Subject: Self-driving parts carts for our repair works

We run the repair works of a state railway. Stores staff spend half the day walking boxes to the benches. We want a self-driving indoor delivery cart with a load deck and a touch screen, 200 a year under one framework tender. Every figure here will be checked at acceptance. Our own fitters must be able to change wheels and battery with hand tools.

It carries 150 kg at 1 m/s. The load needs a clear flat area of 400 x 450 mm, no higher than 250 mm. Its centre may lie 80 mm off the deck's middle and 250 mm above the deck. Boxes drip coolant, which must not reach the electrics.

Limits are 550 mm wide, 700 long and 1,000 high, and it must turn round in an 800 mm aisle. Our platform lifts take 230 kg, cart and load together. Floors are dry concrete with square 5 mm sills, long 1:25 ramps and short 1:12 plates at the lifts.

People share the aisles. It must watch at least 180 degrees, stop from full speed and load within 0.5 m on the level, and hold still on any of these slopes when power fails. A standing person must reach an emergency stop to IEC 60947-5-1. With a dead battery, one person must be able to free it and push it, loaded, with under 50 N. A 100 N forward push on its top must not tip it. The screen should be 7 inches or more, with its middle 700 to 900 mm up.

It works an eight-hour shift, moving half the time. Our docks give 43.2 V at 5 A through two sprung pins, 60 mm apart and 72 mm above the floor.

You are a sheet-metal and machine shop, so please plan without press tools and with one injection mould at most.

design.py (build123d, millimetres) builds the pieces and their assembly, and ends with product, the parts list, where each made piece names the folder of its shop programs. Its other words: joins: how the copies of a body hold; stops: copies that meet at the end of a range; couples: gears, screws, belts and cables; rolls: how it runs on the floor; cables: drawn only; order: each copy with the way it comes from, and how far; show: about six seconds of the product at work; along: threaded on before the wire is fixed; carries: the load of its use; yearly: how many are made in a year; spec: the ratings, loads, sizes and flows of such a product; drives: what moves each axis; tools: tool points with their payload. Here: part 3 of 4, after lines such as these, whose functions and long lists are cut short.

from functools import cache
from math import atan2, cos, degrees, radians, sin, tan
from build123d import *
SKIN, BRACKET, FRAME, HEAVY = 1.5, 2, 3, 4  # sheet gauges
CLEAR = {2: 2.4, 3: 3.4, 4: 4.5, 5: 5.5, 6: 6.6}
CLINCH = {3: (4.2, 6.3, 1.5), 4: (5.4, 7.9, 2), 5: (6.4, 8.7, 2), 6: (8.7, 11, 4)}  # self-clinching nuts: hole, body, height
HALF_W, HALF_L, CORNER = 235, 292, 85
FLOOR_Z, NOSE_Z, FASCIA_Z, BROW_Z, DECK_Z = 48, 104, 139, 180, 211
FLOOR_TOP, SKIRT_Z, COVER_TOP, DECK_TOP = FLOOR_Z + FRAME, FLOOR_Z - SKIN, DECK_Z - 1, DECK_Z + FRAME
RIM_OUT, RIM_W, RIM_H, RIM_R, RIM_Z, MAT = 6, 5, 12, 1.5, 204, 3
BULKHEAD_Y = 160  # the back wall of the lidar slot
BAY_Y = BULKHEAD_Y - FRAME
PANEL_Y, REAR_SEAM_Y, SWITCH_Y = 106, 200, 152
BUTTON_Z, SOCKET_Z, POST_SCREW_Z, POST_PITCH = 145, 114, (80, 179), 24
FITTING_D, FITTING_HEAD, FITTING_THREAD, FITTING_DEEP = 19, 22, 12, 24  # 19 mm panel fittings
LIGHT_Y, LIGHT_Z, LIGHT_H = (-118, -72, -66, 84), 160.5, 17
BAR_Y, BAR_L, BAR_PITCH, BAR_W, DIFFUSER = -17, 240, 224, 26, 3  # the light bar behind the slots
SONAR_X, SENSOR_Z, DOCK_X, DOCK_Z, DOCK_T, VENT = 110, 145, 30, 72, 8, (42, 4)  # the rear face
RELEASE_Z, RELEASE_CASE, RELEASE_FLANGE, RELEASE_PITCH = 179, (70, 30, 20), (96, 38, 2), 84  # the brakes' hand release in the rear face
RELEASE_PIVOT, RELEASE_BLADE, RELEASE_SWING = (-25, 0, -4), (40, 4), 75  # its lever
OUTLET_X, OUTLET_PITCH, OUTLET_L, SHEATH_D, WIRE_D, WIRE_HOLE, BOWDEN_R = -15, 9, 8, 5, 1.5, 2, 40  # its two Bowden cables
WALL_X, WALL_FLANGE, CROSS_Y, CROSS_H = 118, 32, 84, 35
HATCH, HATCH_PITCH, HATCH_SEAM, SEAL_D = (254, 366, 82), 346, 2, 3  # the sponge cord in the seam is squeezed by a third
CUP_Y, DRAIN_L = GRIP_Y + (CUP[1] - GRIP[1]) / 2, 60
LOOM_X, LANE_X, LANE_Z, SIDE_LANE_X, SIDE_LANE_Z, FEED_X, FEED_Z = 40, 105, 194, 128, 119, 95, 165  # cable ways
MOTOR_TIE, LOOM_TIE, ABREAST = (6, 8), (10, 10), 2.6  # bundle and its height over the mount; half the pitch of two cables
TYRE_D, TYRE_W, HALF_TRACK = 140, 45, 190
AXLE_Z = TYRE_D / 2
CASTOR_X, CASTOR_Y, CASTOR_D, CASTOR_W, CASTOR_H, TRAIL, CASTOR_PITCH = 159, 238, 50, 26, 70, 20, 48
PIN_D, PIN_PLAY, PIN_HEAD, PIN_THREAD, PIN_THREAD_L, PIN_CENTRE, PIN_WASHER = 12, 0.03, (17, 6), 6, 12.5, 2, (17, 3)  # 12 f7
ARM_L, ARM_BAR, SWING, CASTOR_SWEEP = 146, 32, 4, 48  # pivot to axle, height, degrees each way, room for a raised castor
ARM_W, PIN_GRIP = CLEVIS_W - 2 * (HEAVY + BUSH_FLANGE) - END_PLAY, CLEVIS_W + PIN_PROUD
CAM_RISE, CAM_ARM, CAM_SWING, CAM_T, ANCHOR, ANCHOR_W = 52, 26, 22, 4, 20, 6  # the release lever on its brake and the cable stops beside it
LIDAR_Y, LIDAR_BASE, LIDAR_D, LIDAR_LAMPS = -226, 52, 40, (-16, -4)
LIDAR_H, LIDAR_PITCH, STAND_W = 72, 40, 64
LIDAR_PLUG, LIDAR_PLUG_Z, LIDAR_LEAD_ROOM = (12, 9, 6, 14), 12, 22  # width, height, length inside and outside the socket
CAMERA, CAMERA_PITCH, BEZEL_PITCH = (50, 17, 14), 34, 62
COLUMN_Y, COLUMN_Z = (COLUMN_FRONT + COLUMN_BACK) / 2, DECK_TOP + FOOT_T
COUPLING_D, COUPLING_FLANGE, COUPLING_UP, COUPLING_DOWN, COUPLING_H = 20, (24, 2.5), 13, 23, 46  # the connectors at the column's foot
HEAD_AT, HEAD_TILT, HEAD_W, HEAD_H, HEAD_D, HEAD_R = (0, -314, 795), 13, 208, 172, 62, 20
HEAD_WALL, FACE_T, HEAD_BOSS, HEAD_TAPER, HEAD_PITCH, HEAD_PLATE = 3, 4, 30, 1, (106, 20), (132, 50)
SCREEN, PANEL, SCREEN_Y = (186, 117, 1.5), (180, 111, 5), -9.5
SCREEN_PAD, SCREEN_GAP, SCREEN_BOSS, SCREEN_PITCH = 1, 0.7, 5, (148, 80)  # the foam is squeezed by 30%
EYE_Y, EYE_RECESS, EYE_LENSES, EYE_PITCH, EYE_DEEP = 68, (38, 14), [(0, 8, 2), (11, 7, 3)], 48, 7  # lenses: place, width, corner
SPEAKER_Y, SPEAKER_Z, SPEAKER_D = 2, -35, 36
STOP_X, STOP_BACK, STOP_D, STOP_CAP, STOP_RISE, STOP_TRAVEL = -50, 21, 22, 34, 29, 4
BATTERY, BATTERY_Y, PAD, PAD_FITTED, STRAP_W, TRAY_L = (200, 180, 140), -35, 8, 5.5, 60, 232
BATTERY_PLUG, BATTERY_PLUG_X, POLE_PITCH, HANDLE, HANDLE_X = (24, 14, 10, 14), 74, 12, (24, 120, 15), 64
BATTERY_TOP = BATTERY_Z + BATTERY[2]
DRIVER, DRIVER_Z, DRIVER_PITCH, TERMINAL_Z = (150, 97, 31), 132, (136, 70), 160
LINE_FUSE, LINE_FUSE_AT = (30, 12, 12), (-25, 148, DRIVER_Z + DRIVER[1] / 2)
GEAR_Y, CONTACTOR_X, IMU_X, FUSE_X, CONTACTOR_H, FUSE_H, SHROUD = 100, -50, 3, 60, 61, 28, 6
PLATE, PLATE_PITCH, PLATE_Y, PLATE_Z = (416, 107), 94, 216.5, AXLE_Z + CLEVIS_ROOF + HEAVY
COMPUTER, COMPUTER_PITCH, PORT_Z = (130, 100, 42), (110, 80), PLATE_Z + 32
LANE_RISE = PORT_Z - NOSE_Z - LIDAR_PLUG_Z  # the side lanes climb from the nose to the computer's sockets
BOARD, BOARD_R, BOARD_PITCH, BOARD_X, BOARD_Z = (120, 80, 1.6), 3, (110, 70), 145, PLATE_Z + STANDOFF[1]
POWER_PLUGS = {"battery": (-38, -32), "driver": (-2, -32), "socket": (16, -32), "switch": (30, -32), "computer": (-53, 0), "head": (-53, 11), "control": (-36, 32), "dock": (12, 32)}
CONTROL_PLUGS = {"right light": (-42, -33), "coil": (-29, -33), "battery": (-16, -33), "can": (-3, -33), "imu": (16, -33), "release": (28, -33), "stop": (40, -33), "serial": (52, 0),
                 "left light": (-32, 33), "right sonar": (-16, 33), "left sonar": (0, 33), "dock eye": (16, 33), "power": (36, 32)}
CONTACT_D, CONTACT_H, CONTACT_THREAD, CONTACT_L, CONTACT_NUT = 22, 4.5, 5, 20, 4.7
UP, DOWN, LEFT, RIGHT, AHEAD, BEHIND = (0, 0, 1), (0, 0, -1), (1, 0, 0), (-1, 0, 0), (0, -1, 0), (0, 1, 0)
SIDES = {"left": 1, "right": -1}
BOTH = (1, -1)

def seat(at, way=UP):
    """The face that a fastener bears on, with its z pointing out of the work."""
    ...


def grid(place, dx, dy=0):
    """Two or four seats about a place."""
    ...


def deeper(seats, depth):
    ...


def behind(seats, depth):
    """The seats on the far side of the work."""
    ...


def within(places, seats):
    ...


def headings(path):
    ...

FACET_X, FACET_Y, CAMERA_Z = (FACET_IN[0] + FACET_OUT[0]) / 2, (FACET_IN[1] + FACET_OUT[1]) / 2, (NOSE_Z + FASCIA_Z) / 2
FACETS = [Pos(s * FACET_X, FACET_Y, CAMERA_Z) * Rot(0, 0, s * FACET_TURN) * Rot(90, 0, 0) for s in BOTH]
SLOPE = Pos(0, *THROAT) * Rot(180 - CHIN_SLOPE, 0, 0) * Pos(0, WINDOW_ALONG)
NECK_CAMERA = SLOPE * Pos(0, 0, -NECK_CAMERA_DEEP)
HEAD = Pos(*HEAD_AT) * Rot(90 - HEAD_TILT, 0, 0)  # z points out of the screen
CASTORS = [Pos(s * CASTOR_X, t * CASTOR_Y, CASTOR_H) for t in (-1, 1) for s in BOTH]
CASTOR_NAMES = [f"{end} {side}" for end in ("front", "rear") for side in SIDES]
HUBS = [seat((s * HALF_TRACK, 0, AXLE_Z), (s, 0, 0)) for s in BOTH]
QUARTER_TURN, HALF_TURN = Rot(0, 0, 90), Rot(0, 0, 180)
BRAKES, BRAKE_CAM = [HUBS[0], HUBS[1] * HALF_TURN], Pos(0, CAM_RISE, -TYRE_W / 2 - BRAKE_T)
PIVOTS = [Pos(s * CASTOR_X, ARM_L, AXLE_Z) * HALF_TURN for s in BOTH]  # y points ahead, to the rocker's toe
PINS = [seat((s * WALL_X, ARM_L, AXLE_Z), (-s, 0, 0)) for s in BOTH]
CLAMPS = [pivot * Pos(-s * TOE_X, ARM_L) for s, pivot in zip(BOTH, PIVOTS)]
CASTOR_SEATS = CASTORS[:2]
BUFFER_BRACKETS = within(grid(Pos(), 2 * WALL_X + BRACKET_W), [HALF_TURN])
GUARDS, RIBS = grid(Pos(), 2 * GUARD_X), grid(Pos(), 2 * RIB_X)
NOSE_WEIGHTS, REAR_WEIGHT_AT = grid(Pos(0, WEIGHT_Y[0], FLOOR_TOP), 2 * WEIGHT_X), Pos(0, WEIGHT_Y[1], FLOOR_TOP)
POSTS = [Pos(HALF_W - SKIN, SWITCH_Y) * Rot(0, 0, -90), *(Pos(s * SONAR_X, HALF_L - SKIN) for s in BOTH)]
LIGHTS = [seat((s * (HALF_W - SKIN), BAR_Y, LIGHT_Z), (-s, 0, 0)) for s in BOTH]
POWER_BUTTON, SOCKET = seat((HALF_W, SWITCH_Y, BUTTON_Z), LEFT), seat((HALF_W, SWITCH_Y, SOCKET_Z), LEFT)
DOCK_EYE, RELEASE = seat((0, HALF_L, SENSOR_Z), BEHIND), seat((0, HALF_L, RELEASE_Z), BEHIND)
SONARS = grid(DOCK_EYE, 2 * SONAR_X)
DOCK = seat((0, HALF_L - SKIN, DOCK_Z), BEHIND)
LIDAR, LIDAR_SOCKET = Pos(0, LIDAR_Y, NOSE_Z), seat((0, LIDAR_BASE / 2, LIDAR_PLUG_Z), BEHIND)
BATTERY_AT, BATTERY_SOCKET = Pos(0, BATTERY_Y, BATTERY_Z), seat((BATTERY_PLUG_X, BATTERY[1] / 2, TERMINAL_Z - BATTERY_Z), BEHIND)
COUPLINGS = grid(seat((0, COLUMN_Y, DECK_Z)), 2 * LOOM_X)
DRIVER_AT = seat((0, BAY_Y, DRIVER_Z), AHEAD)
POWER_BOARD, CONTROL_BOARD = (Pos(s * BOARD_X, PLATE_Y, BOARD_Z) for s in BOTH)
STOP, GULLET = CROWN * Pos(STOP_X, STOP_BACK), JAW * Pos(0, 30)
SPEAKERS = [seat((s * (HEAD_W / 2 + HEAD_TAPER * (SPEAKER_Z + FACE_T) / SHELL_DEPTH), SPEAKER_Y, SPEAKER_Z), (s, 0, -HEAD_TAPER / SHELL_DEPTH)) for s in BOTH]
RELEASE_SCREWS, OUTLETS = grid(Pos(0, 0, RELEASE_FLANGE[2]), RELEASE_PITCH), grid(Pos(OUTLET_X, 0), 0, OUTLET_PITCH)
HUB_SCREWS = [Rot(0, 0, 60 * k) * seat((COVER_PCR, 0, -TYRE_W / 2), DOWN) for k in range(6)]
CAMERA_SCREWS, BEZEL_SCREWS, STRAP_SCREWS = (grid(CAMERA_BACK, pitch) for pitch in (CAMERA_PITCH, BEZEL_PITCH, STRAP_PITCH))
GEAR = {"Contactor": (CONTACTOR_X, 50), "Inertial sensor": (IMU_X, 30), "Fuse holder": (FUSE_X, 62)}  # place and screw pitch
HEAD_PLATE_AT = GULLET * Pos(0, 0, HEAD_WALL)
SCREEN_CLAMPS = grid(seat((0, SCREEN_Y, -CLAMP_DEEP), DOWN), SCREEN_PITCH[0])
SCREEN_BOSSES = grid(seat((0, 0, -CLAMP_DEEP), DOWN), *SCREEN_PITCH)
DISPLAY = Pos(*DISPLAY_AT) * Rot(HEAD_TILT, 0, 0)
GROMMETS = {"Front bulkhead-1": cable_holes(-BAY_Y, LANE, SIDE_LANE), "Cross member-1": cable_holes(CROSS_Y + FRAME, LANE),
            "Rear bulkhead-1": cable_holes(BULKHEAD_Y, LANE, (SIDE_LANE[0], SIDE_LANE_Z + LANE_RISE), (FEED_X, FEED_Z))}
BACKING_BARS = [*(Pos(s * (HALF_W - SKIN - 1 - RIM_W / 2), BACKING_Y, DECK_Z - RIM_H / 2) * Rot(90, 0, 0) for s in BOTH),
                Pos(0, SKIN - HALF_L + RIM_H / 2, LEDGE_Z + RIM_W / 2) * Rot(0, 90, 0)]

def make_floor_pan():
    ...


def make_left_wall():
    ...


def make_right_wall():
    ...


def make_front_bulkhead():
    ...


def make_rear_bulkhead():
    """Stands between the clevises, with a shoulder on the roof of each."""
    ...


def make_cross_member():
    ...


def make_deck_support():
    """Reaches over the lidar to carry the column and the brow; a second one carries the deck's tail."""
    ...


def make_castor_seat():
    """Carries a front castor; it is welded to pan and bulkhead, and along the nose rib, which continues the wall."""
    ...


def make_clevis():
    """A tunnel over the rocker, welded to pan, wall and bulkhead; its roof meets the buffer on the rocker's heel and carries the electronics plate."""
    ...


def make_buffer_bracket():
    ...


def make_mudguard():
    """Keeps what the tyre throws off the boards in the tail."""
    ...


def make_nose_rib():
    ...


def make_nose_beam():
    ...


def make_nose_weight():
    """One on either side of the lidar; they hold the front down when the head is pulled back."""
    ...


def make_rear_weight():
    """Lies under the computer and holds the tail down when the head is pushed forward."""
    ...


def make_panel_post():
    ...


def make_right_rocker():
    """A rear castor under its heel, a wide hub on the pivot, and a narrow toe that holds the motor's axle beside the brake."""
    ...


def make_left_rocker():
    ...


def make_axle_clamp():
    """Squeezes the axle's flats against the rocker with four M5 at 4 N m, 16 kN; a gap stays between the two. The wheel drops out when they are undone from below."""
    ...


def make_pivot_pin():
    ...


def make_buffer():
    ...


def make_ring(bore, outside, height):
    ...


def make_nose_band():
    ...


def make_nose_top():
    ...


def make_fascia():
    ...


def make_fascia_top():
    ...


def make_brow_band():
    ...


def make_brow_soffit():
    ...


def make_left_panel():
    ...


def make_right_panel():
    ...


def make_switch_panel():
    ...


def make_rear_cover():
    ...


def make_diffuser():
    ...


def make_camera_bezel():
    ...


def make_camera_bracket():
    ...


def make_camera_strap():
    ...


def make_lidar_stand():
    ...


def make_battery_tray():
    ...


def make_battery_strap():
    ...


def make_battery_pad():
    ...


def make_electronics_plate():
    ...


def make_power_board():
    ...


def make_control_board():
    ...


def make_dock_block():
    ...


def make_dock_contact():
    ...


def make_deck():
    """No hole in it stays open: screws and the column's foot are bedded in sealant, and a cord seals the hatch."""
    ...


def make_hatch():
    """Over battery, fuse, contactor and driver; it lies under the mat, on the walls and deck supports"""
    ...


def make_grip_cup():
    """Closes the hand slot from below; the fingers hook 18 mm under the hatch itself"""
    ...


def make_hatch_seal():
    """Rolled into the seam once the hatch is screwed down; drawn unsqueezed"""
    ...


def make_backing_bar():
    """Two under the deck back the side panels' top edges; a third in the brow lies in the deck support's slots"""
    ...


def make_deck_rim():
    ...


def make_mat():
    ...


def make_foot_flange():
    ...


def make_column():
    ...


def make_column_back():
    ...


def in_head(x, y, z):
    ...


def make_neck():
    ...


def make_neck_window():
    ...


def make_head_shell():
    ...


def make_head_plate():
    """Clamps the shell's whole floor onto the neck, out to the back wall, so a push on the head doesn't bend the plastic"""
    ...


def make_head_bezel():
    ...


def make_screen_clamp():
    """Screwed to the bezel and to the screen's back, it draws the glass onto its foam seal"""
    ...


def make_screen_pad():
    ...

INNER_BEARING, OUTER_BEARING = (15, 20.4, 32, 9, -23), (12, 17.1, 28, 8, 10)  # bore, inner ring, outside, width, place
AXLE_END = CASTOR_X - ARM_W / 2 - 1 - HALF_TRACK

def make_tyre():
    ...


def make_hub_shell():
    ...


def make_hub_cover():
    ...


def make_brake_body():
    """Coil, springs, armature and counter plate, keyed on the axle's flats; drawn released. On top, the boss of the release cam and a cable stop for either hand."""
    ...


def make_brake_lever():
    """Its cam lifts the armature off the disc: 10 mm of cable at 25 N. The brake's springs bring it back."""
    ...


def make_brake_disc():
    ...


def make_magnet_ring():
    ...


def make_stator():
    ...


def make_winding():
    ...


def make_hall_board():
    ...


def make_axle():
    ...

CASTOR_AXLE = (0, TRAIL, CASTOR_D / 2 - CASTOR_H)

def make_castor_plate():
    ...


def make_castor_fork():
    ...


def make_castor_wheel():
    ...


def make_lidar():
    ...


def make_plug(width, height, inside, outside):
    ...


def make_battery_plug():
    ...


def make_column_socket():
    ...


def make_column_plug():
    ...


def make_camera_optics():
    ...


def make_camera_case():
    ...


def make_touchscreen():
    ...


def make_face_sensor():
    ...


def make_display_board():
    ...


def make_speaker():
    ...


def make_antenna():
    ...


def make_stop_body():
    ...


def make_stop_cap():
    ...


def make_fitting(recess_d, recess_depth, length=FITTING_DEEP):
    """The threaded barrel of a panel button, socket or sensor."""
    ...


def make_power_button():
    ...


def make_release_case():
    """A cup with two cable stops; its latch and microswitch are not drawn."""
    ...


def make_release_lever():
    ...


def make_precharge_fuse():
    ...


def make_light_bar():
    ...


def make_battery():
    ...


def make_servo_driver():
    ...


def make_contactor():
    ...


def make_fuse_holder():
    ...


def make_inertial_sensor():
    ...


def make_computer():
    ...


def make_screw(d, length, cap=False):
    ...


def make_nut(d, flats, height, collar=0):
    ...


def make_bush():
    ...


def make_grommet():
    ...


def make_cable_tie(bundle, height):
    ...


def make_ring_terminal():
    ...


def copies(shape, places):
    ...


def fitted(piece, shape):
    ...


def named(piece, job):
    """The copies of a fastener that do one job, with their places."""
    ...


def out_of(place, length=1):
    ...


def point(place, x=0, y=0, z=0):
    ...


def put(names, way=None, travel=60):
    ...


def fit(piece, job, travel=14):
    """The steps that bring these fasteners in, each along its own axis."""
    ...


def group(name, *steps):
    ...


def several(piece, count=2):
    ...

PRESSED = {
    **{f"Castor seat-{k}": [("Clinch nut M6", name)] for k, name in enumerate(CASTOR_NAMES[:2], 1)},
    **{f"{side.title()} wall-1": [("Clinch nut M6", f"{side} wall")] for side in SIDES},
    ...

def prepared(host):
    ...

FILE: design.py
WELDS = [
    *[("Floor pan-1", name) for name in ("Left wall-1", "Right wall-1", "Front bulkhead-1", "Rear bulkhead-1", "Nose beam-1", *several("Panel post", 3))],
    *[("Floor pan-1", name) for piece in ("Clevis", "Castor seat", "Buffer bracket", "Mudguard", "Nose rib") for name in several(piece)],
    *[(wall, name) for k, wall in enumerate(("Left wall-1", "Right wall-1"), 1) for name in ("Front bulkhead-1", "Rear bulkhead-1", "Cross member-1", f"Clevis-{k}", f"Buffer bracket-{k}")],
    *[("Front bulkhead-1", name) for name in ("Deck support-1", *several("Castor seat"), *several("Nose rib"))],
    *[("Rear bulkhead-1", name) for name in ("Deck support-2", *several("Clevis"))], *zip(several("Nose rib"), several("Castor seat")),
    ("Nose beam-1", "Nose rib-1"), ("Nose beam-1", "Nose rib-2"), ("Deck support-2", "Panel post-2"), ("Deck support-2", "Panel post-3"),
    ("Nose band-1", "Nose top-1"), ("Fascia-1", "Fascia top-1"), ("Brow band-1", "Brow soffit-1"),
    ("Deck-1", "Backing bar-1"), ("Deck-1", "Backing bar-2"), ("Brow band-1", "Backing bar-3"),
    ("Deck-1", "Deck rim-1"), ("Deck-1", "Deck rim-2"), ("Deck rim-1", "Deck rim-2"),
    ("Column-1", "Column back-1"), ("Column-1", "Foot flange-1"), ("Column back-1", "Foot flange-1"),
]
GLUED = [  # all but the window and the cup by adhesive tape or backing
    ("Battery pad-1", "Battery strap-1"), ("Neck window-1", "Neck-1"), ("Screen pad-1", "Head bezel-1"), ("Grip cup-1", "Hatch-1"), ("Precharge fuse-1", "Servo driver-1"),
    *[(name, "Head shell-1") for name in several("Speaker") + several("Antenna")],
    *[(name, f"{side.title()} wall-1") for tie in ("Motor lead tie", "Loom tie") for name, side in zip(named(tie, "walls"), SIDES)],
    *[(name, "Neck-1") for name in named("Loom tie", "neck")],
]
JOINS = [  # screws into steel and aluminium also get medium threadlocker, which has no entry
    ["Mat-1", "Deck-1", "rests"], ["Mat-1", "Hatch-1", "rests"],  # inside the rim; it lifts off for the hatch
    ["Hatch seal-1", "Deck-1", "press"],
    *[[a, b, "weld"] for a, b in WELDS],
    *[[a, b, "glue"] for a, b in GLUED],
    *[[name, host, "press"] for host, rows in PRESSED.items() for piece, job in rows for name in named(piece, job)],
    *[[f"Grommet-{k}", host, "snap"] for k, host in enumerate((host for host, holes in GROMMETS.items() for _ in holes), 1)],
    ["Battery plug-1", "Battery-1", "press"], ["Lidar plug-1", "Lidar-1", "press"],
]

STATOR_SIDE = ("Motor axle", "Motor stator", "Motor winding", "Motor Hall board", "Cover bearing inner", "Shell bearing inner", "Brake body")
ROTOR_SIDE = ("Tyre", "Motor shell", "Motor cover", "Motor magnet ring", "Motor encoder ring", "Motor wave washer", "Cover bearing outer", "Shell bearing outer", "Brake disc")
FACE_OUT, FACE_IN = out_of(HEAD), out_of(HEAD, -1)


def castor_step(k):
    return put([f"Castor {part}-{k}" for part in ("plate", "fork", "wheel")], DOWN)


def frame_steps():
    hosts = ["Left wall-1", "Right wall-1", *several("Castor seat"), "Nose beam-1", "Deck support-1"]
    return [
        *[group(f"{host} with nuts", *prepared(host)) for host in hosts],
        group("bay", put("Cross member-1"), put("@Left wall-1 with nuts", LEFT), put("@Right wall-1 with nuts", RIGHT), put("Front bulkhead-1", AHEAD), put("Rear bulkhead-1", BEHIND)),
        *prepared("Floor pan-1"),
        put(several("Clevis"), UP), put(several("Buffer bracket"), UP), put("@bay", UP, 170),
        put(several("Nose rib"), UP, 170), put(several("Panel post", 3), UP, 170), put(several("Mudguard"), UP, 170),
        *[put(f"@{host} with nuts", UP, 170) for host in hosts[2:]], put("Deck support-2", UP),
        *[step for host in GROMMETS for step in fit("Grommet", host, 8)],
        *fit("Motor lead tie", "walls", 30), *fit("Loom tie", "walls", 120),
        put(several("Column socket"), UP), *fit("Socket nut", "column", 30),
        castor_step(1), castor_step(2), *fit("Screw M6x12", "front castors"),
        {"put": several("Nose weight"), "path": [(0, 0, 55), (0, -200, 0)]}, {"put": ["Rear weight-1"], "path": [(0, 0, 55), (-440, 0, 0)]}, *fit("Screw M5x12", "weights"),
    ]


def drive_steps():
    steps = []
    for k, (side, s) in enumerate(SIDES.items(), 1):
        steps += [
            group(f"{side} rocker", *prepared(f"{side.title()} rocker-1"), castor_step(k + 2), *fit("Screw M6x12", f"{side} castor")),
            put(f"@{side} rocker", DOWN, 110),
            put(f"Pivot pin-{k}", (-s, 0, 0), 105), {"put": [f"Pivot washer-{k}"], "path": [(s * (PIN_THREAD_L + 4), 0, 0), (0, 0, 170)]}, *fit("Lock nut", f"{side} pivot", 40),
            group(f"{side} motor", put([f"{part}-{k}" for part in (*STATOR_SIDE, *ROTOR_SIDE, "Brake lever")]), *fit("Screw M3x8", f"{side} hub")),  # it is bought assembled
            put(f"@{side} motor", DOWN, 110), put(f"Axle clamp-{k}", DOWN), *fit("Clamp screw", f"{side} axle", 35),
        ]
    return steps


def electric_steps():
    return [
        {"put": [f"{name}-1" for name in GEAR], "path": [(0, 12, 0), (0, 0, 170)]}, *fit("Screw M4x10", "gear"),
        {"put": ["Servo driver-1"], "path": [(0, -4, 0), (0, 0, 130)]}, *fit("Screw M4x10", "driver"), put("Precharge fuse-1", UP),
        group("electronics", *prepared("Electronics plate-1"), put("Computer-1", UP), *fit("Screw M4x8", "computer"),
              put(["Power board-1", "Control board-1"], UP), *fit("Screw M3x6", "boards")),
        {"put": ["@electronics"], "path": [(0, 0, 3), (-440, 0, 0)]}, *fit("Screw M4x6", "plate"),
        group("strap", put("Battery strap-1"), put("Battery pad-1", DOWN, 160)),
        put("Battery tray-1", UP, 170), put("Battery-1", UP, 170), put("@strap", UP, 170), *fit("Screw M5x12", "battery"),
        {"put": ["Battery plug-1"], "path": [(0, 12, 0), (0, 0, 70)]},
    ]


def nose_steps():
    steps, cameras = [], []
    for k, (side, facet) in enumerate(zip(SIDES, FACETS), 1):
        steps.append(group(f"{side} camera", *prepared(f"Camera bracket-{k}"), put([f"Camera case-{k}", f"Camera optics-{k}"], out_of(facet)), *fit("Screw M3x6", f"{side} camera")))
        cameras += [put(f"@{side} camera", out_of(facet, -1), 40), *fit("Black screw M3x6", f"{side} bracket"), put(f"@{side} bezel", out_of(facet), 30), *fit("Screw M3x6", f"{side} bezel")]
        steps.append(group(f"{side} bezel", *prepared(f"Camera bezel-{k}")))
    return [
        *steps, group("fascia", *prepared("Fascia top-1"), put("Fascia-1", AHEAD, 110)),
        group("nose", *prepared("Nose top-1"), put("Nose band-1", AHEAD, 140), put("@fascia", UP), *cameras),
        {"put": ["@nose"], "path": [(0, 0, 6), (0, -150, 0)]}, *fit("Screw M5x8", "nose"), *fit("Screw M4x8", "nose"), *fit("Screw M4x8", "fascia"),
        group("brow", *prepared("Brow soffit-1"), put("Brow band-1", AHEAD, 140), put("Backing bar-3", UP)),
        put("@brow", AHEAD, 150), *fit("Screw M4x8", "brow"),
    ]


def cover_steps():
    steps = [group("lidar", put("Lidar stand-1"), put("Lidar-1", UP), *fit("Screw M3x6", "lidar"), put("Lidar plug-1", BEHIND, 20)),
             put("@lidar", DOWN, 140), *fit("Screw M3x6", "stand")]
    for k, (side, s) in enumerate(SIDES.items(), 1):
        steps += [group(f"{side} panel", *prepared(f"{side.title()} panel-1"), put(f"Diffuser-{k}", (-s, 0, 0)), put(f"Light bar-{k}", (-s, 0, 0)), *fit("Light nut", f"{side} panel")),
                  put(f"@{side} panel", (s, 0, 0)), *fit("Screw M3x6", f"{side} hem")]
    return [
        *steps, *fit("Screw M4x8", "slot"),
        group("switch panel", put("Switch panel-1"), put(["Power switch-1", "Power button-1"], LEFT), put("Charging socket-1", LEFT), *fit("Panel nut", "switch panel", 30)),
        put("@switch panel", LEFT), *fit("Black screw M3x6", "switch panel"), *fit("Screw M3x6", "switch hem"),
        group("dock", put("Dock block-1"), *fit("Dock contact", "dock", 25), *fit("Contact nut", "dock"), *fit("Ring terminal", "dock"), *fit("Contact nut", "terminal")),
        group("rear cover", *prepared("Rear cover-1"), put(["Release case-1", "Release lever-1"], BEHIND), *fit("Black screw M3x6", "release"),
              put(["Dock receiver-1", *several("Ultrasonic sensor")], BEHIND), *fit("Panel nut", "rear cover", 30), put("@dock", AHEAD), *fit("Screw M4x10", "dock")),
        put("@rear cover", BEHIND, 110), *fit("Black screw M3x6", "rear cover"),
    ]


def top_steps():
    return [
        group("deck", put("Deck-1"), put("Deck rim-1", UP), put("Deck rim-2", UP), put(several("Backing bar"), DOWN)),
        put("@deck", UP), *fit("Deck screw", "deck"), put(several("Column plug"), UP),
        group("column", put("Column-1"), put("Column back-1", BEHIND), put("Foot flange-1", DOWN)),
        put("@column", UP), *fit("Screw M6x20", "foot", 20), *fit("Black screw M3x10", "foot"),
        group("hatch", put("Hatch-1"), put("Grip cup-1", DOWN)), put("@hatch", UP), *fit("Hatch screw", "hatch"), put("Hatch seal-1", UP, 10),
        {"put": ["Mat-1"], "path": [(0, 0, 12), (0, 70, 0)]},
        group("neck camera", put("Camera strap-1"), put(["Camera case-3", "Camera optics-3"], out_of(SLOPE)), *fit("Screw M3x6", "neck camera")),
        group("neck", *prepared("Neck-1"), *[{"put": [name], "path": [out_of(place, 5), (0, 0, -30)]} for name, place in named("Loom tie", "neck").items()],
              put("Neck window-1", out_of(SLOPE), 10), put("@neck camera", out_of(SLOPE, -1)), *fit("Screw M3x6", "camera strap")),
        put("@neck", UP), *fit("Black screw M3x6", "neck"),
        group("head shell", *prepared("Head shell-1"), put("Speaker-1", RIGHT, 20), put("Speaker-2", LEFT, 20), put(several("Antenna"), FACE_OUT)),
        put("@head shell", UP), {"put": ["Head plate-1"], "path": [(0, 0, 1), (0, -80, 0)]}, *fit("Screw M4x12", "head", 190),
        put("Display board-1", FACE_OUT), *fit("Screw M3x6", "display"),
        put(["Stop switch-1", "Stop button-1"], out_of(HEAD * STOP)), {"put": ["Stop nut-1"], "path": [out_of(HEAD * STOP, -40), (0, -60, 0)]},
        group("face", *prepared("Head bezel-1"), put("Screen pad-1", FACE_OUT), put("Touchscreen-1", FACE_OUT), put(several("Screen clamp"), FACE_IN), *fit("Screw M3x6", "screen"),
              put("Face sensor-1", FACE_IN), *fit("Sensor screw", "face")),
        put("@face", AHEAD), *fit("Screw M3x8", "face", 60),
    ]


# ---------------------------------------------------------------- wiring
# Each lead ends in a keyed plug or a crimped lug; only those at battery, lidar, column foot and dock contacts are drawn
def cable(d, colour, *corners, start="frame", end="frame", bend=3.4):
    """A cable along straight runs, rounded at each corner to so many diameters."""
    corners, ways = [Vector(c) for c in corners], headings(corners)
    stops = [(corners[0], ways[0])]
    for corner, before, after in zip(corners[1:], ways, ways[1:]):
        reach = bend * d * (after - before).length / (after + before).length
        stops += [(corner - before * reach, before), (corner + after * reach, after)]
    stops.append((corners[-1], ways[-1]))
    bodies = [start, *["frame"] * (len(stops) - 2), end]
    return {"d": d, "finish": f"{colour} rubber", "through": [[body, [round(v, 2) for v in at], [round(v, 3) for v in way]] for body, (at, way) in zip(bodies, stops)]}


def plug(board, name, height, shift=0):
    """The last two corners of a lead that drops onto a board's socket."""
    x, y = (POWER_PLUGS if board is POWER_BOARD else CONTROL_PLUGS)[name]
    x, y, z = point(board, x + shift, y, BOARD[2])
    return (x, y, height), (x, y, z)


def port(side, number, out):
    """The last two corners of a lead that enters one of the computer's side sockets."""
    y = PLATE_Y + 16 * (number - 3)
    return (side * out, y, PORT_Z), (side * (COMPUTER[0] / 2 - 4), y, PORT_Z)


def display_socket(x, row, z=25):
    return point(HEAD * DISPLAY, x, 29 * row, z), point(HEAD * DISPLAY, x, 29 * row, 7)


def down_column(side, shift):
    """From the neck down to a plug at the column's foot. It snakes, so the column lifts 60 mm to let a hand reach the plug."""
    x = side * (LOOM_X + shift)
    slack = [(x + side * (-30, 12)[k % 2], COLUMN_Y, 570 - 50 * k) for k in range(5)]
    return (x, -292, 712), (x, COLUMN_Y, 676), (x, COLUMN_Y, 620), *slack, (x, COLUMN_Y, 320), (x, COLUMN_Y, DECK_Z + COUPLING_H)


def under_deck(side, shift):
    """From a socket at the column's foot back through three grommets, between wall and battery and clear of its way out."""
    z = LANE_Z + shift
    return (side * (LOOM_X + 5.4), COLUMN_Y + 6.6, z), (side * LANE_X, -190, z), (side * LANE_X, BULKHEAD_Y + 6, z)


def to_computer(side, shift):
    over, socket = port(side, 1, 82)
    return *under_deck(side, shift), (*over[:2], LANE_Z + shift), over, socket


def along_wall(side, z, number):
    """Back along the wall's outer face, climbing behind the tie to the rear bulkhead's grommet, and between two of the board's leads to the computer."""
    x, high = SIDE_LANE_X - 5, z + LANE_RISE
    return (side * SIDE_LANE_X, 40, z), (side * SIDE_LANE_X, 120, high), (side * SIDE_LANE_X, 165, high), (side * x, 179, high), *port(side, number, x)


def power_cables():
    pole_y, plug_y = (BATTERY_Y + BATTERY[1] / 2 + y for y in (-BATTERY_PLUG[2], BATTERY_PLUG[3]))
    terminal_y = BAY_Y - DRIVER[2] - 5
    plus, minus = (BATTERY_PLUG_X + s * POLE_PITCH / 2 for s in BOTH)
    fuse_in, fuse_out, fuse_z = FUSE_X + 20, FUSE_X - 20, FLOOR_TOP + FUSE_H - SHROUD
    live, switched, stud_z = CONTACTOR_X + 10, CONTACTOR_X - 10, FLOOR_TOP + CONTACTOR_H - SHROUD
    tail, lead = (point(Pos(LINE_FUSE_AT), -s * LINE_FUSE[0] / 2, 0, LINE_FUSE[2] / 2) for s in BOTH)
    fitting_x, lug_y = HALF_W - FITTING_DEEP, HALF_L - SKIN - DOCK_T - CONTACT_NUT - 2.5
    return [
        cable(5, "red", (plus, pole_y, TERMINAL_Z), (fuse_in, GEAR_Y, TERMINAL_Z), (fuse_in, GEAR_Y, fuse_z)),
        cable(5, "red", (fuse_out, GEAR_Y, fuse_z), (fuse_out, GEAR_Y, 132), (live, GEAR_Y, 132), (live, GEAR_Y, stud_z)),
        cable(5, "red", (switched, GEAR_Y, stud_z), (switched, GEAR_Y, TERMINAL_Z), (switched, terminal_y, TERMINAL_Z)),
        cable(5, "black", (minus, pole_y, TERMINAL_Z), (minus, 92, TERMINAL_Z), (live, 92, TERMINAL_Z), (live, terminal_y, TERMINAL_Z)),
        cable(3, "red", (FUSE_X, GEAR_Y, fuse_z), (FUSE_X, GEAR_Y, 92), (FEED_X - 2, 117, 140), (FEED_X - 2, 117, FEED_Z), (FEED_X - 2, 170, FEED_Z), *plug(POWER_BOARD, "battery", FEED_Z, -2)),
        cable(3, "black", (minus, plug_y, FEED_Z), (minus, 81, FEED_Z), (FEED_X + 2, 81, FEED_Z + 2), (FEED_X + 2, 110, FEED_Z), (FEED_X + 2, 168, FEED_Z), *plug(POWER_BOARD, "battery", FEED_Z, 2)),
        cable(3, "green", (BATTERY_PLUG_X, plug_y, TERMINAL_Z - 5), (BATTERY_PLUG_X, 81, TERMINAL_Z - 5), (2 - FEED_X, 81, TERMINAL_Z - 5), (2 - FEED_X, 150, FEED_Z - 3),
              (2 - FEED_X, 170, FEED_Z - 3), *plug(CONTROL_BOARD, "battery", FEED_Z - 8)),
        cable(3, "orange", (DRIVER[0] / 2, 140, FEED_Z - 4), (FEED_X, 140, FEED_Z - 4), (FEED_X, 172, FEED_Z - 4), *plug(POWER_BOARD, "driver", FEED_Z - 4, -2.5)),
        cable(3, "red", tail, (switched, *tail[1:]), (switched, terminal_y + 2.5, tail[2]), (switched, terminal_y + 2.5, TERMINAL_Z + 6)),
        cable(2, "orange", lead, (DRIVER[0] / 2 + 1, *lead[1:]), (FEED_X, 143, FEED_Z + 4), (FEED_X, 176, FEED_Z + 4), *plug(POWER_BOARD, "driver", FEED_Z + 4, 2.5)),
        *[cable(3, colour, (s * DOCK_X, lug_y, DOCK_Z + 19), (s * DOCK_X, lug_y, z), (s * DOCK_X + 20, 252, z), *plug(POWER_BOARD, "dock", z, -2 * s))
          for s, colour, z in ((1, "red", 157), (-1, "black", 161))],
        cable(4.5, "black", (fitting_x, SWITCH_Y, SOCKET_Z), (194, SWITCH_Y, SOCKET_Z), (184, 170, 134), *plug(POWER_BOARD, "socket", 134)),
        cable(3, "black", (fitting_x, SWITCH_Y, BUTTON_Z), (180, SWITCH_Y, BUTTON_Z), *plug(POWER_BOARD, "switch", BUTTON_Z)),
        cable(3.5, "red", *port(1, 3, 0)[1:], *plug(POWER_BOARD, "computer", PORT_Z)),
        cable(3.5, "red", *plug(CONTROL_BOARD, "power", 150)[::-1], *plug(POWER_BOARD, "control", 150)),
    ]


def motor_cables():
    """Phases, brake, Hall sensors and encoder in one sheath; the free bend beside the battery gives the rocker its travel."""
    x, y = WALL_X - 11, BAY_Y - DRIVER[2] / 2
    return [cable(6, "black", (s * (HALF_TRACK + AXLE_END + 2), 0, AXLE_Z), (s * x, 0, AXLE_Z), (s * x, 0, DRIVER_Z), (s * x, y, DRIVER_Z), (s * (DRIVER[0] / 2 + 5), y, DRIVER_Z), start=f"{side} arm", bend=3.2)
            for side, s in SIDES.items()]


def release_cables():
    """A Bowden cable to each brake, whose free sweep gives the rocker its travel; and the lead of the release's switch."""
    back, low, rows = HALF_L - RELEASE_CASE[2], RELEASE_Z - OUTLET_PITCH / 2, []
    for (side, s), cam, outlet in zip(SIDES.items(), within(BRAKES, [BRAKE_CAM]), within([RELEASE], OUTLETS[::-1])):
        eye, stop = (point(cam, s * x, CAM_ARM, CAM_T / 2) for x in (0, ANCHOR + ANCHOR_W / 2))
        ferrule, nipple = (point(outlet, z=z) for z in (-RELEASE_CASE[2] - OUTLET_L, RELEASE_FLANGE[2] - RELEASE_BLADE[1]))
        run = (stop[0], 70, stop[2]), (s * CASTOR_X, 130, low), (s * CASTOR_X, 222, low), (ferrule[0], 222, ferrule[2])
        rows += [cable(SHEATH_D, "black", stop, *run, ferrule, start=f"{side} arm", bend=BOWDEN_R / SHEATH_D),
                 cable(WIRE_D, "grey", eye, *run, nipple, start=f"{side} brake lever", end="release lever", bend=BOWDEN_R / WIRE_D) | {"finish": "steel"}]
    return [*rows, cable(2, "yellow", (-28, back, RELEASE_Z - 10), (-28, 256, RELEASE_Z - 10), (-100, 256, RELEASE_Z - 10), (-100, 208, RELEASE_Z - 26), *plug(CONTROL_BOARD, "release", RELEASE_Z - 30))]


def signal_cables():
    lidar_y, lidar_z = LIDAR_Y + (LIDAR_BASE + LIDAR_PLUG[3]) / 2, NOSE_Z + LIDAR_PLUG_Z
    rear_y, bar_x, bar_y = HALF_L - FITTING_DEEP, HALF_W - SKIN - DIFFUSER - 7, BAR_Y + 95
    over = PLATE_Z + BRACKET + COMPUTER[2] + 4
    return [
        cable(4, "blue", (LIDAR_PLUG[0] / 2 + 1, lidar_y, lidar_z), (42, lidar_y, lidar_z), (42, -186, 62), (-44, -180, 62), (-44, -180, lidar_z),  # the loop lets the lidar down through the floor
              (-SIDE_LANE_X, -180, lidar_z), *along_wall(-1, lidar_z, 2)),
        *[cable(3.5, "black", point(facet, z=5 - CAMERA[2]), point(facet, z=-CAMERA[2] - 14), (s * SIDE_LANE_X, -172, CAMERA_Z), *along_wall(s, CAMERA_Z, 4)) for s, facet in zip(BOTH, FACETS)],
        cable(3, "yellow", (CONTACTOR_X - 18, GEAR_Y, 85), (-FEED_X - 2, GEAR_Y, 85), (-FEED_X - 2, GEAR_Y, FEED_Z + 2), (-FEED_X - 2, 172, FEED_Z + 2), *plug(CONTROL_BOARD, "coil", FEED_Z + 2)),
        cable(3, "green", (-DRIVER[0] / 2, 140, FEED_Z - 2), (-FEED_X - 2, 140, FEED_Z - 2), (-FEED_X - 2, 174, FEED_Z - 2), *plug(CONTROL_BOARD, "can", FEED_Z - 2)),
        cable(3, "grey", (IMU_X, GEAR_Y + 8, FLOOR_TOP + 12), (IMU_X, GEAR_Y + 8, FEED_Z + 2), (2 - FEED_X, GEAR_Y + 8, FEED_Z + 2), (2 - FEED_X, 177, FEED_Z + 2), *plug(CONTROL_BOARD, "imu", FEED_Z + 2)),
        cable(3, "white", (-bar_x, bar_y, LIGHT_Z), (-185, bar_y, LIGHT_Z), *plug(CONTROL_BOARD, "right light", LIGHT_Z)),
        cable(3, "white", (bar_x, bar_y, LIGHT_Z), (195, bar_y, LIGHT_Z), (195, 236, 168), (-140, 236, 168), *plug(CONTROL_BOARD, "left light", 168)),
        cable(3, "grey", (-SONAR_X, rear_y, SENSOR_Z), (-SONAR_X, 257, SENSOR_Z), *plug(CONTROL_BOARD, "right sonar", SENSOR_Z)),
        cable(3, "grey", (SONAR_X, rear_y, SENSOR_Z), (SONAR_X, 240, SENSOR_Z), (75, 240, over), (-SONAR_X, 240, over), *plug(CONTROL_BOARD, "left sonar", over)),
        cable(3, "grey", (0, HALF_L - FITTING_THREAD, SENSOR_Z), (0, 269, SENSOR_Z), (-70, 269, SENSOR_Z), (-95, 256, SENSOR_Z - 8), *plug(CONTROL_BOARD, "dock eye", SENSOR_Z - 8)),
    ]


def head_cables():
    speaker_x = HEAD_W / 2 - HEAD_WALL - 9.5
    return [
        cable(4, "red", *display_socket(40, -1)[::-1], *down_column(1, ABREAST)),
        cable(4, "red", *under_deck(1, ABREAST), *plug(POWER_BOARD, "head", LANE_Z + ABREAST)),
        cable(4, "yellow", point(HEAD * STOP, 4.5, -4.5, -38), point(HEAD * STOP, 4.5, -4.5, -50), in_head(-37, 5, -16), in_head(-37, -50, -16), *down_column(-1, -ABREAST)),
        cable(4, "yellow", *under_deck(-1, -ABREAST), *plug(CONTROL_BOARD, "stop", LANE_Z - ABREAST)),
        cable(4, "blue", *display_socket(20, -1)[::-1], *down_column(1, -ABREAST)),
        cable(4, "blue", *to_computer(1, -ABREAST)),
        cable(3.5, "black", point(NECK_CAMERA, z=5 - CAMERA[2]), point(NECK_CAMERA, z=-CAMERA[2] - 20), (-30, -286, 730), *down_column(-1, ABREAST)),
        cable(3.5, "black", *to_computer(-1, ABREAST)),
        cable(3, "grey", *port(-1, 3, 0)[1:], *plug(CONTROL_BOARD, "serial", PORT_Z)),
        cable(1, "orange", in_head(0, SCREEN_Y - 24, -SCREEN[2] - PANEL[2] - 2), display_socket(0, -1)[1]),
        cable(2, "black", in_head(0, EYE_Y, -EYE_DEEP - 2), in_head(0, EYE_Y, -20), *display_socket(0, 1, 16)),
        *[cable(2, "red", in_head(s * speaker_x, SPEAKER_Y, SPEAKER_Z), in_head(s * 80, SPEAKER_Y, SPEAKER_Z), *display_socket(s * 40, 1, 16)) for s in BOTH],
        *[cable(1.2, "black", in_head(s * 20, 62, HEAD_WALL - HEAD_D + 0.8), in_head(s * 20, 62, -24), *display_socket(s * 20, 1, 14)) for s in BOTH],
    ]


# ---------------------------------------------------------------- the list of pieces
WHITE, BLACK = "#f2f2f4 paint", "#141416 plastic"


def made(material, finish, *names):
    return {name: {"folder": name.lower().replace(" ", "_"), "material": material, "finish": finish} for name in names}


def unit(name, material, finish, grams, threads=None):
    return {"bought": name, "material": material, "finish": finish, "grams": grams, **({"threads": threads} if threads else {})}


def threads(seats, d, pitch, length, male=False):
    return [{"male": male, "d": d, "pitch": pitch, "from": point(s), "to": point(s, z=-length)} for s in seats]


MOTOR = "hub servo motor 5.5 inch, 36 V 150 W, 5 N m, 12 N m peak, Hall sensors, 1024-line encoder and 10 N m spring-applied brake with hand release"
CASTOR = "swivel castor, top plate 60 x 60, 50 x 26 polyurethane, 80 kg"
DEPTH_CAMERA = "depth camera module, USB 5 V 2 W, 79 x 63 degrees"
STOP_UNIT = "emergency stop button 22 mm, 34 mm head, twist release, 2 NC"
POWER_UNIT = "panel push button 19 mm, latching, black anodised, 5 A"
RELEASE_UNIT = "flush release lever with two Bowden cables, 10 mm stroke, latches open, with 1 NC microswitch 3 A"
UNDERSIDE = seat((0, 0, 0), DOWN)
BARREL = threads([Pos()], FITTING_D, 1, FITTING_THREAD, male=True)

PIECES = {
    **made("mild steel S235", WHITE, "Floor pan", "Left wall", "Right wall", "Front bulkhead", "Rear bulkhead", "Cross member", "Castor seat", "Clevis", "Buffer bracket",
           "Mudguard", "Nose rib", "Nose beam", "Panel post", "Deck rim", "Backing bar", "Nose weight", "Rear weight"),
    **made("structural steel S355", WHITE, "Deck", "Hatch", "Deck support", "Foot flange"),
    **made("steel DC01", WHITE, "Nose band", "Nose top", "Fascia", "Fascia top", "Brow band", "Brow soffit", "Left panel", "Right panel", "Switch panel", "Rear cover", "Column", "Column back"),
    **made("steel DC01", "zinc steel", "Camera bracket", "Camera strap", "Lidar stand", "Battery tray", "Battery strap", "Screen clamp"),
    **made("structural steel S355", "zinc steel", "Head plate"),
    **made("steel C45", "zinc steel", "Pivot pin"),
    **made("aluminium 6061-T6", "aluminium", "Left rocker", "Right rocker", "Axle clamp"),
    **made("aluminium 5052-H32", "aluminium", "Electronics plate"),
    **made("rubber NBR", "#18181a rubber", "Mat", "Buffer"),
    **made("foam", "#18181a rubber", "Battery pad", "Screen pad"),
    **made("PA12", WHITE, "Neck", "Head bezel", "Camera bezel", "Grip cup"),
    **made("ABS", WHITE, "Head shell"),
    **made("acrylic", "#10f0f0 plastic", "Diffuser"),
    **made("acrylic", BLACK, "Neck window"),  # black, clear to infrared
    **made("acetal (POM)", BLACK, "Dock block"),
    **made("brass C360", "nickel", "Dock contact"),
    **made("FR4", "green", "Power board", "Control board"),
    "Motor axle": unit(MOTOR, "steel C45", "blackened steel", 78),
    "Motor stator": unit(MOTOR, "electrical steel M400-50A", "steel", 590),
    "Motor winding": unit(MOTOR, "copper", "copper", 310),
    "Motor Hall board": unit(MOTOR, "FR4", "green", 5),
    "Motor magnet ring": unit(MOTOR, "mild steel S235", "nickel", 280),  # neodymium magnets on a steel ring
    "Motor encoder ring": unit(MOTOR, "ferrite", BLACK, 8),
    "Motor wave washer": unit(MOTOR, "spring steel", "blackened steel", 1),
    "Motor shell": unit(MOTOR, "aluminium A380", "aluminium", 350, threads(deeper(HUB_SCREWS, 3), 3, 0.5, 8)),
    "Motor cover": unit(MOTOR, "aluminium A380", "aluminium", 88),
    "Brake body": unit(MOTOR, "mild steel S235", "blackened steel", 740),
    "Brake lever": unit(MOTOR, "steel C45", "zinc steel", 9),
    "Brake disc": unit(MOTOR, "phenolic laminate", BLACK, 20),
    "Cover bearing inner": unit(MOTOR, "bearing steel 100Cr6", "steel", 10),  # 6002-2RS
    "Cover bearing outer": unit(MOTOR, "bearing steel 100Cr6", "steel", 20),
    "Shell bearing inner": unit(MOTOR, "bearing steel 100Cr6", "steel", 7),  # 6001-2RS
    "Shell bearing outer": unit(MOTOR, "bearing steel 100Cr6", "steel", 15),
    "Tyre": unit(MOTOR, "rubber", "black rubber", 270),
    "Castor plate": unit(CASTOR, "zinc steel", "zinc steel", 86),
    "Castor fork": unit(CASTOR, "zinc steel", "black paint", 93),
    "Castor wheel": unit(CASTOR, "rubber", "black rubber", 55),
    "Lidar": unit("2D lidar, 905 nm, 25 m, 270 degrees, 12 V 3 W", "aluminium", BLACK, 190, threads(grid(UNDERSIDE, LIDAR_PITCH, LIDAR_PITCH), 3, 0.5, 8)),
    "Camera case": unit(DEPTH_CAMERA, "aluminium", "#e4e4e6 paint", 22, threads(deeper(CAMERA_SCREWS, BRACKET), 3, 0.5, 6)),
    "Camera optics": unit(DEPTH_CAMERA, "PC", BLACK, 4),
    "Touchscreen": unit("touch display 8 inch, 1280 x 800, 5 V 3 W, four M3 bosses behind", "glass", "#050506 plastic", 230, threads(SCREEN_BOSSES, 3, 0.5, SCREEN_BOSS)),
    "Face sensor": unit("two-lens camera module, USB 5 V 1 W", "PC", BLACK, 6),
    "Display board": unit("Android display board with radio and amplifier, 12 V 8 W", "FR4", "green", 70),
    "Speaker": unit("loudspeaker 36 x 9, 8 ohm, 2 W", "zinc steel", BLACK, 15),
    "Antenna": unit("adhesive antenna, 2.4 and 5 GHz", "FR4", BLACK, 1),
    "Stop switch": unit(STOP_UNIT, "zinc", "chrome", 35, threads([Pos()], STOP_D, 1, 14, male=True)),
    "Stop button": unit(STOP_UNIT, "PC", "#c8161d plastic", 12),
    "Stop nut": unit("panel nut M22 x 1", "brass", "nickel", 6, threads([UNDERSIDE], STOP_D, 1, 4)),
    "Power switch": unit(POWER_UNIT, "aluminium", BLACK, 14, BARREL),
    "Power button": unit(POWER_UNIT, "aluminium", BLACK, 2),
    "Release case": unit(RELEASE_UNIT, "PA6-GF30", BLACK, 35),
    "Release lever": unit(RELEASE_UNIT, "PA6-GF30", "#e0b010 plastic", 8),
    "Charging socket": unit("charging socket 19 mm, 2 poles, 60 V 8 A", "PA6", BLACK, 12, BARREL),
    "Ultrasonic sensor": unit("ultrasonic range sensor 19 mm, 5 V 0.1 W", "PA6", BLACK, 10, BARREL),
    "Dock receiver": unit("infrared dock receiver 19 mm, 38 kHz, 5 V 0.1 W", "PC", BLACK, 8, BARREL),
    "Panel nut": unit("panel nut M19 x 1", "brass", "nickel", 3, threads([UNDERSIDE], FITTING_D, 1, 3)),
    "Light bar": unit("LED light bar 240 mm, 12 V 2 W", "aluminium", "aluminium", 35),
    "Battery": unit("LiFePO4 battery 38.4 V 25 Ah, with handles, 40 A fuse, protection, thermistor and management board on CAN", "ABS", "#24509a plastic", 9000),
    "Battery plug": unit("battery plug, keyed and touch-safe, 2 poles 60 V 45 A and 2 signal poles", "PA6", "#e0b010 plastic", 14),
    "Lidar plug": unit("angled sensor plug, keyed, 8 poles", "PA6", BLACK, 4),
    "Column socket": unit("shielded circular panel socket M20, 8 poles 5 A", "zinc", "nickel", 28, threads([Pos(), Pos(0, 0, COUPLING_UP)], COUPLING_D, 1, 10, male=True)),
    "Column plug": unit("shielded circular cable plug M20, 8 poles 5 A", "zinc", "nickel", 36, threads([Pos(0, 0, COUPLING_UP)], COUPLING_D, 1, 7)),  # left and right are keyed apart
    "Socket nut": unit("panel nut M20 x 1", "brass", "nickel", 3, threads([UNDERSIDE], COUPLING_D, 1, 3)),
    "Servo driver": unit("two-channel servo driver, 24 to 48 V, 15 A rated and 30 A peak, CAN, enable input, two brake outputs", "aluminium", "dark grey paint", 430, threads(grid(UNDERSIDE, *DRIVER_PITCH), 4, 0.7, 9)),
    "Contactor": unit("DC contactor 50 A, coil 12 V 3 W, with mirror contact and terminal cover", "PA6", BLACK, 130),
    "Fuse holder": unit("covered two-way fuse holder with 30 A and 10 A 58 V fuses", "PA6", BLACK, 40),
    "Precharge fuse": unit("covered in-line fuse holder with 2 A 58 V fuse, 2.5 mm2 tail and adhesive base", "PA6", BLACK, 8),
    "Inertial sensor": unit("inertial sensor, 6 axes, 5 V 0.2 W", "aluminium", "red paint", 20),
    "Computer": unit("fanless navigation computer, 12 V 15 W", "aluminium", "dark grey paint", 750, threads(grid(UNDERSIDE, *COMPUTER_PITCH), 4, 0.7, 8)),
    "Pivot bush": unit("flanged sintered bush 12 x 18 x 12, flange 24 x 3", "sintered bronze", "bronze", 15),
    "Grommet": unit("rubber grommet for a 20 mm hole, 20 x 15, 3 mm panel", "rubber", "black rubber", 2.2) | {"flexible": True},
    "Hatch seal": unit("closed-cell EPDM sponge cord 3 mm, bonded into a ring 1105 long", "foam", "black rubber", 4),
    "Motor lead tie": unit("adhesive tie mount 19 x 19 with cable tie 3.6 x 140", "PA6", BLACK, 1),
    "Loom tie": unit("adhesive tie mount 19 x 19 with cable tie 3.6 x 200", "PA6", BLACK, 1),
    "Ring terminal": unit("ring terminal M5 for 1.25 mm2", "copper", "tin", 1),
    "Pivot washer": unit("thick washer DIN7349 M6, 17 x 3, zinc steel", "zinc steel", "zinc steel", 4.5),
    **{f"Screw {size}": {"bought": f"ISO7380 {size}"} for size in ("M3x6", "M3x8", "M4x6", "M4x10", "M4x12", "M5x12")},
    **{f"Screw {size}": {"bought": f"ISO7380 {size}", "finish": "zinc steel"} for size in ("M4x8", "M5x8")},
    **{name: {"bought": f"ISO7380 {name.split()[-1]}", "finish": "blackened steel"} for name in ("Black screw M3x6", "Black screw M3x10", "Screw M6x12", "Screw M6x20")},
    "Deck screw": {"bought": "ISO10642 M6x12", "finish": "blackened steel"},
    "Light stud": {"bought": "STUD M3x12", "finish": WHITE},
    **{name: {"bought": size} for name, size in {
        "Clamp screw": "ISO4762 M5x30", "Sensor screw": "ISO4762 M2x5", "Hatch screw": "ISO10642 M4x10", **{f"Clinch nut M{d}": f"CLINCH M{d}" for d in CLINCH},
        "Board standoff": "STANDOFF M3x10", "Light nut": "ISO10511 M3", "Contact nut": "ISO4032 M5", "Insert M2": "INSERT M2x3", "Insert M3": "INSERT M3x4", "Insert M4": "INSERT M4x6",
        "Lock nut": "ISO7040 M6"}.items()},
}

def bodies_and_joints():
    bodies = {"frame": [], "stop button": ["Stop button-1"], "power button": ["Power button-1"], "release lever": ["Release lever-1"]}
    joints = []
    for k, (side, pivot, hub) in enumerate(zip(SIDES, PIVOTS, BRAKES), 1):
        bodies[f"{side} arm"] = [f"{side.title()} rocker-1", f"Castor plate-{k + 2}", *(f"{part}-{k}" for part in ("Axle clamp", *STATOR_SIDE)), *named("Pivot bush", f"{side} arm"),
                                 *named("Buffer", f"{side} arm"), *named("Clamp screw", f"{side} axle"), *named("Screw M6x12", f"{side} castor")]
        bodies[f"{side} wheel"] = [*(f"{part}-{k}" for part in ROTOR_SIDE), *named("Screw M3x8", f"{side} hub")]
        bodies[f"{side} brake lever"] = [f"Brake lever-{k}"]
        joints += [{"name": f"{side} suspension", "type": "hinge", "on": "frame", "moves": f"{side} arm", "at": point(pivot), "axis": LEFT, "range": [-SWING, SWING]},
                   {"name": f"{side} drive", "type": "hinge", "on": f"{side} arm", "moves": f"{side} wheel", "at": point(hub), "axis": LEFT},
                   {"name": f"{side} brake cam", "type": "hinge", "on": f"{side} arm", "moves": f"{side} brake lever", "at": point(hub * BRAKE_CAM, z=CAM_T), "axis": RIGHT, "range": [0, CAM_SWING]}]
    for k, (name, castor, carrier) in enumerate(zip(CASTOR_NAMES, CASTORS, ("frame", "frame", "left arm", "right arm")), 1):
        bodies[f"{name} fork"], bodies[f"{name} castor"] = [f"Castor fork-{k}"], [f"Castor wheel-{k}"]
        joints += [{"name": f"{name} swivel", "type": "hinge", "on": carrier, "moves": f"{name} fork", "at": point(castor, z=-8), "axis": UP},
                   {"name": f"{name} roll", "type": "hinge", "on": f"{name} fork", "moves": f"{name} castor", "at": point(castor, *CASTOR_AXLE), "axis": LEFT}]
    joints += [{"name": "stop", "type": "slide", "on": "frame", "moves": "stop button", "at": point(HEAD * STOP), "axis": out_of(HEAD * STOP, -1), "range": [0, STOP_TRAVEL]},
               {"name": "power", "type": "slide", "on": "frame", "moves": "power button", "at": point(POWER_BUTTON), "axis": RIGHT, "range": [0, 2.5]},
               {"name": "brake release", "type": "hinge", "on": "frame", "moves": "release lever", "at": point(RELEASE, *RELEASE_PIVOT), "axis": UP, "range": [0, RELEASE_SWING],
                "holds_by": ["Release case-1", "Release lever-1"]}]
    return {"bodies": bodies, "joints": joints}


if __name__ == "__main__":
    def bearing_rings(bore, split, outside, width, z):
        return [copies(make_ring(a, b, width), deeper(HUBS, -z)) for a, b in ((bore, split), (split + 0.1, outside))]

    cover_bearing, shell_bearing = bearing_rings(*INNER_BEARING), bearing_rings(*OUTER_BEARING)
    assembly = Compound(children=[
        make_floor_pan(),  # Floor pan-1
        make_left_wall(),  # Left wall-1
        make_right_wall(),  # Right wall-1
        make_front_bulkhead(),  # Front bulkhead-1
        make_rear_bulkhead(),  # Rear bulkhead-1
        make_cross_member(),  # Cross member-1
        *copies(make_deck_support(), [Pos(), HALF_TURN]),  # Deck support
        *copies(make_castor_seat(), CASTOR_SEATS),  # Castor seat
        *copies(make_clevis(), PIVOTS),  # Clevis
        *copies(make_buffer_bracket(), BUFFER_BRACKETS),  # Buffer bracket
        *copies(make_mudguard(), GUARDS),  # Mudguard
        *copies(make_nose_rib(), RIBS),  # Nose rib
        *copies(make_nose_weight(), NOSE_WEIGHTS),  # Nose weight
        make_rear_weight(),  # Rear weight-1
        make_nose_beam(),  # Nose beam-1
        *copies(make_panel_post(), POSTS),  # Panel post
        *copies(make_castor_plate(), CASTORS),  # Castor plate
        *copies(make_castor_fork(), CASTORS),  # Castor fork
        *copies(make_castor_wheel(), CASTORS),  # Castor wheel
        PIVOTS[0] * make_left_rocker(),  # Left rocker-1
        PIVOTS[1] * make_right_rocker(),  # Right rocker-1
        *copies(make_axle_clamp(), CLAMPS),  # Axle clamp
        *copies(make_pivot_pin(), PINS),  # Pivot pin
        *copies(make_ring(CLEAR[PIN_THREAD], *PIN_WASHER), behind(PINS, PIN_GRIP)),  # Pivot washer
        *fitted("Buffer", make_buffer()),  # Buffer
        *copies(make_axle(), HUBS),  # Motor axle
        *copies(make_stator(), HUBS),  # Motor stator
        *copies(make_winding(), HUBS),  # Motor winding
        *copies(make_hall_board(), HUBS),  # Motor Hall board
        *copies(make_magnet_ring(), HUBS),  # Motor magnet ring
        *copies(make_ring(48, 60, 2), deeper(HUBS, TYRE_W / 2 - 2.5)),  # Motor encoder ring
        *copies(make_ring(22, 27.5, 0.5), deeper(HUBS, -OUTER_BEARING[4] - OUTER_BEARING[3])),  # Motor wave washer
        *copies(make_hub_shell(), HUBS),  # Motor shell
        *copies(make_hub_cover(), HUBS),  # Motor cover
        *copies(make_brake_body(), BRAKES),  # Brake body
        *copies(make_brake_lever(), within(BRAKES, [BRAKE_CAM])),  # Brake lever
        *copies(make_brake_disc(), HUBS),  # Brake disc
        *cover_bearing[0],  # Cover bearing inner
        *cover_bearing[1],  # Cover bearing outer
        *shell_bearing[0],  # Shell bearing inner
        *shell_bearing[1],  # Shell bearing outer
        *copies(make_tyre(), HUBS),  # Tyre
        make_battery_tray(),  # Battery tray-1
        BATTERY_AT * make_battery(),  # Battery-1
        BATTERY_AT * BATTERY_SOCKET * make_battery_plug(),  # Battery plug-1
        Pos(0, BATTERY_Y, BATTERY_TOP) * make_battery_pad(),  # Battery pad-1
        make_battery_strap(),  # Battery strap-1
        DRIVER_AT * make_servo_driver(),  # Servo driver-1
        Pos(LINE_FUSE_AT) * make_precharge_fuse(),  # Precharge fuse-1
        Pos(CONTACTOR_X, GEAR_Y, FLOOR_TOP) * make_contactor(),  # Contactor-1
        Pos(FUSE_X, GEAR_Y, FLOOR_TOP) * make_fuse_holder(),  # Fuse holder-1
        Pos(IMU_X, GEAR_Y, FLOOR_TOP) * make_inertial_sensor(),  # Inertial sensor-1
        make_electronics_plate(),  # Electronics plate-1
        Pos(0, PLATE_Y, PLATE_Z + BRACKET) * make_computer(),  # Computer-1
        POWER_BOARD * make_power_board(),  # Power board-1
        CONTROL_BOARD * make_control_board(),  # Control board-1
        make_nose_band(),  # Nose band-1
        make_nose_top(),  # Nose top-1
        make_fascia(),  # Fascia-1
        make_fascia_top(),  # Fascia top-1
        make_brow_band(),  # Brow band-1
        make_brow_soffit(),  # Brow soffit-1
        *copies(make_camera_bezel(), FACETS),  # Camera bezel
        *copies(make_camera_bracket(), FACETS),  # Camera bracket
        *copies(make_camera_case(), [*FACETS, NECK_CAMERA]),  # Camera case
        *copies(make_camera_optics(), [*FACETS, NECK_CAMERA]),  # Camera optics
        make_lidar_stand(),  # Lidar stand-1
        LIDAR * make_lidar(),  # Lidar-1
        LIDAR * LIDAR_SOCKET * make_plug(*LIDAR_PLUG),  # Lidar plug-1
        make_left_panel(),  # Left panel-1
        make_right_panel(),  # Right panel-1
        *copies(make_diffuser(), LIGHTS),  # Diffuser
        *copies(make_light_bar(), deeper(LIGHTS, -DIFFUSER)),  # Light bar
        make_switch_panel(),  # Switch panel-1
        POWER_BUTTON * make_fitting(15.2, 5.5),  # Power switch-1
        POWER_BUTTON * make_power_button(),  # Power button-1
        SOCKET * make_fitting(12, 9),  # Charging socket-1
        make_rear_cover(),  # Rear cover-1
        RELEASE * make_release_case(),  # Release case-1
        RELEASE * make_release_lever(),  # Release lever-1
        *copies(make_fitting(16, 0.5), SONARS),  # Ultrasonic sensor
        DOCK_EYE * make_fitting(10, 1, FITTING_THREAD),  # Dock receiver-1
        DOCK * make_dock_block(),  # Dock block-1
        make_deck(),  # Deck-1
        make_hatch(),  # Hatch-1
        Pos(0, CUP_Y, DECK_Z) * make_grip_cup(),  # Grip cup-1
        Pos(0, 0, DECK_Z + SEAL_D / 2) * make_hatch_seal(),  # Hatch seal-1
        *copies(make_backing_bar(), BACKING_BARS),  # Backing bar
        *copies(make_deck_rim(), within([Pos(0, 0, RIM_Z)], [Pos(), HALF_TURN])),  # Deck rim
        Pos(0, 0, DECK_TOP) * make_mat(),  # Mat-1
        *copies(make_column_socket(), COUPLINGS),  # Column socket
        *copies(make_column_plug(), COUPLINGS),  # Column plug
        *fitted("Socket nut", make_nut(COUPLING_D, 23, 3)),  # Socket nut
        make_foot_flange(),  # Foot flange-1
        make_column(),  # Column-1
        make_column_back(),  # Column back-1
        make_neck(),  # Neck-1
        SLOPE * make_neck_window(),  # Neck window-1
        NECK_CAMERA * make_camera_strap(),  # Camera strap-1
        HEAD * make_head_shell(),  # Head shell-1
        HEAD * HEAD_PLATE_AT * make_head_plate(),  # Head plate-1
        HEAD * make_head_bezel(),  # Head bezel-1
        HEAD * Pos(0, SCREEN_Y) * make_touchscreen(),  # Touchscreen-1
        *copies(make_screen_clamp(), within([HEAD], SCREEN_CLAMPS)),  # Screen clamp
        HEAD * Pos(0, SCREEN_Y, -SCREEN[2] - SCREEN_GAP) * make_screen_pad(),  # Screen pad-1
        HEAD * Pos(0, EYE_Y) * make_face_sensor(),  # Face sensor-1
        HEAD * DISPLAY * make_display_board(),  # Display board-1
        *copies(make_speaker(), within([HEAD], deeper(SPEAKERS, HEAD_WALL))),  # Speaker
        *copies(make_antenna(), grid(HEAD * Pos(0, 62, HEAD_WALL - HEAD_D), 70)),  # Antenna
        HEAD * STOP * make_stop_body(),  # Stop switch-1
        HEAD * STOP * make_stop_cap(),  # Stop button-1
        behind([HEAD * STOP], HEAD_WALL)[0] * make_nut(STOP_D, 25, 4),  # Stop nut-1
        *fitted("Dock contact", make_dock_contact()),  # Dock contact
        *fitted("Ring terminal", make_ring_terminal()),  # Ring terminal
        *fitted("Contact nut", make_nut(CONTACT_THREAD, 8, CONTACT_NUT)),  # Contact nut
        *fitted("Panel nut", make_nut(FITTING_D, 22, 3)),  # Panel nut
        *fitted("Grommet", make_grommet()),  # Grommet
        *fitted("Motor lead tie", make_cable_tie(*MOTOR_TIE)),  # Motor lead tie
        *fitted("Loom tie", make_cable_tie(*LOOM_TIE)),  # Loom tie
        *fitted("Pivot bush", make_bush()),  # Pivot bush
        *fitted("Lock nut", make_nut(PIN_THREAD, 10, 5.2, 1.8)),  # Lock nut
        *fitted("Screw M3x6", make_screw(3, 6)),  # Screw M3x6
        *fitted("Black screw M3x6", make_screw(3, 6)),  # Black screw M3x6
        *fitted("Screw M3x8", make_screw(3, 8)),  # Screw M3x8
        *fitted("Screw M4x6", make_screw(4, 6)),  # Screw M4x6
        *fitted("Screw M4x8", make_screw(4, 8)),  # Screw M4x8
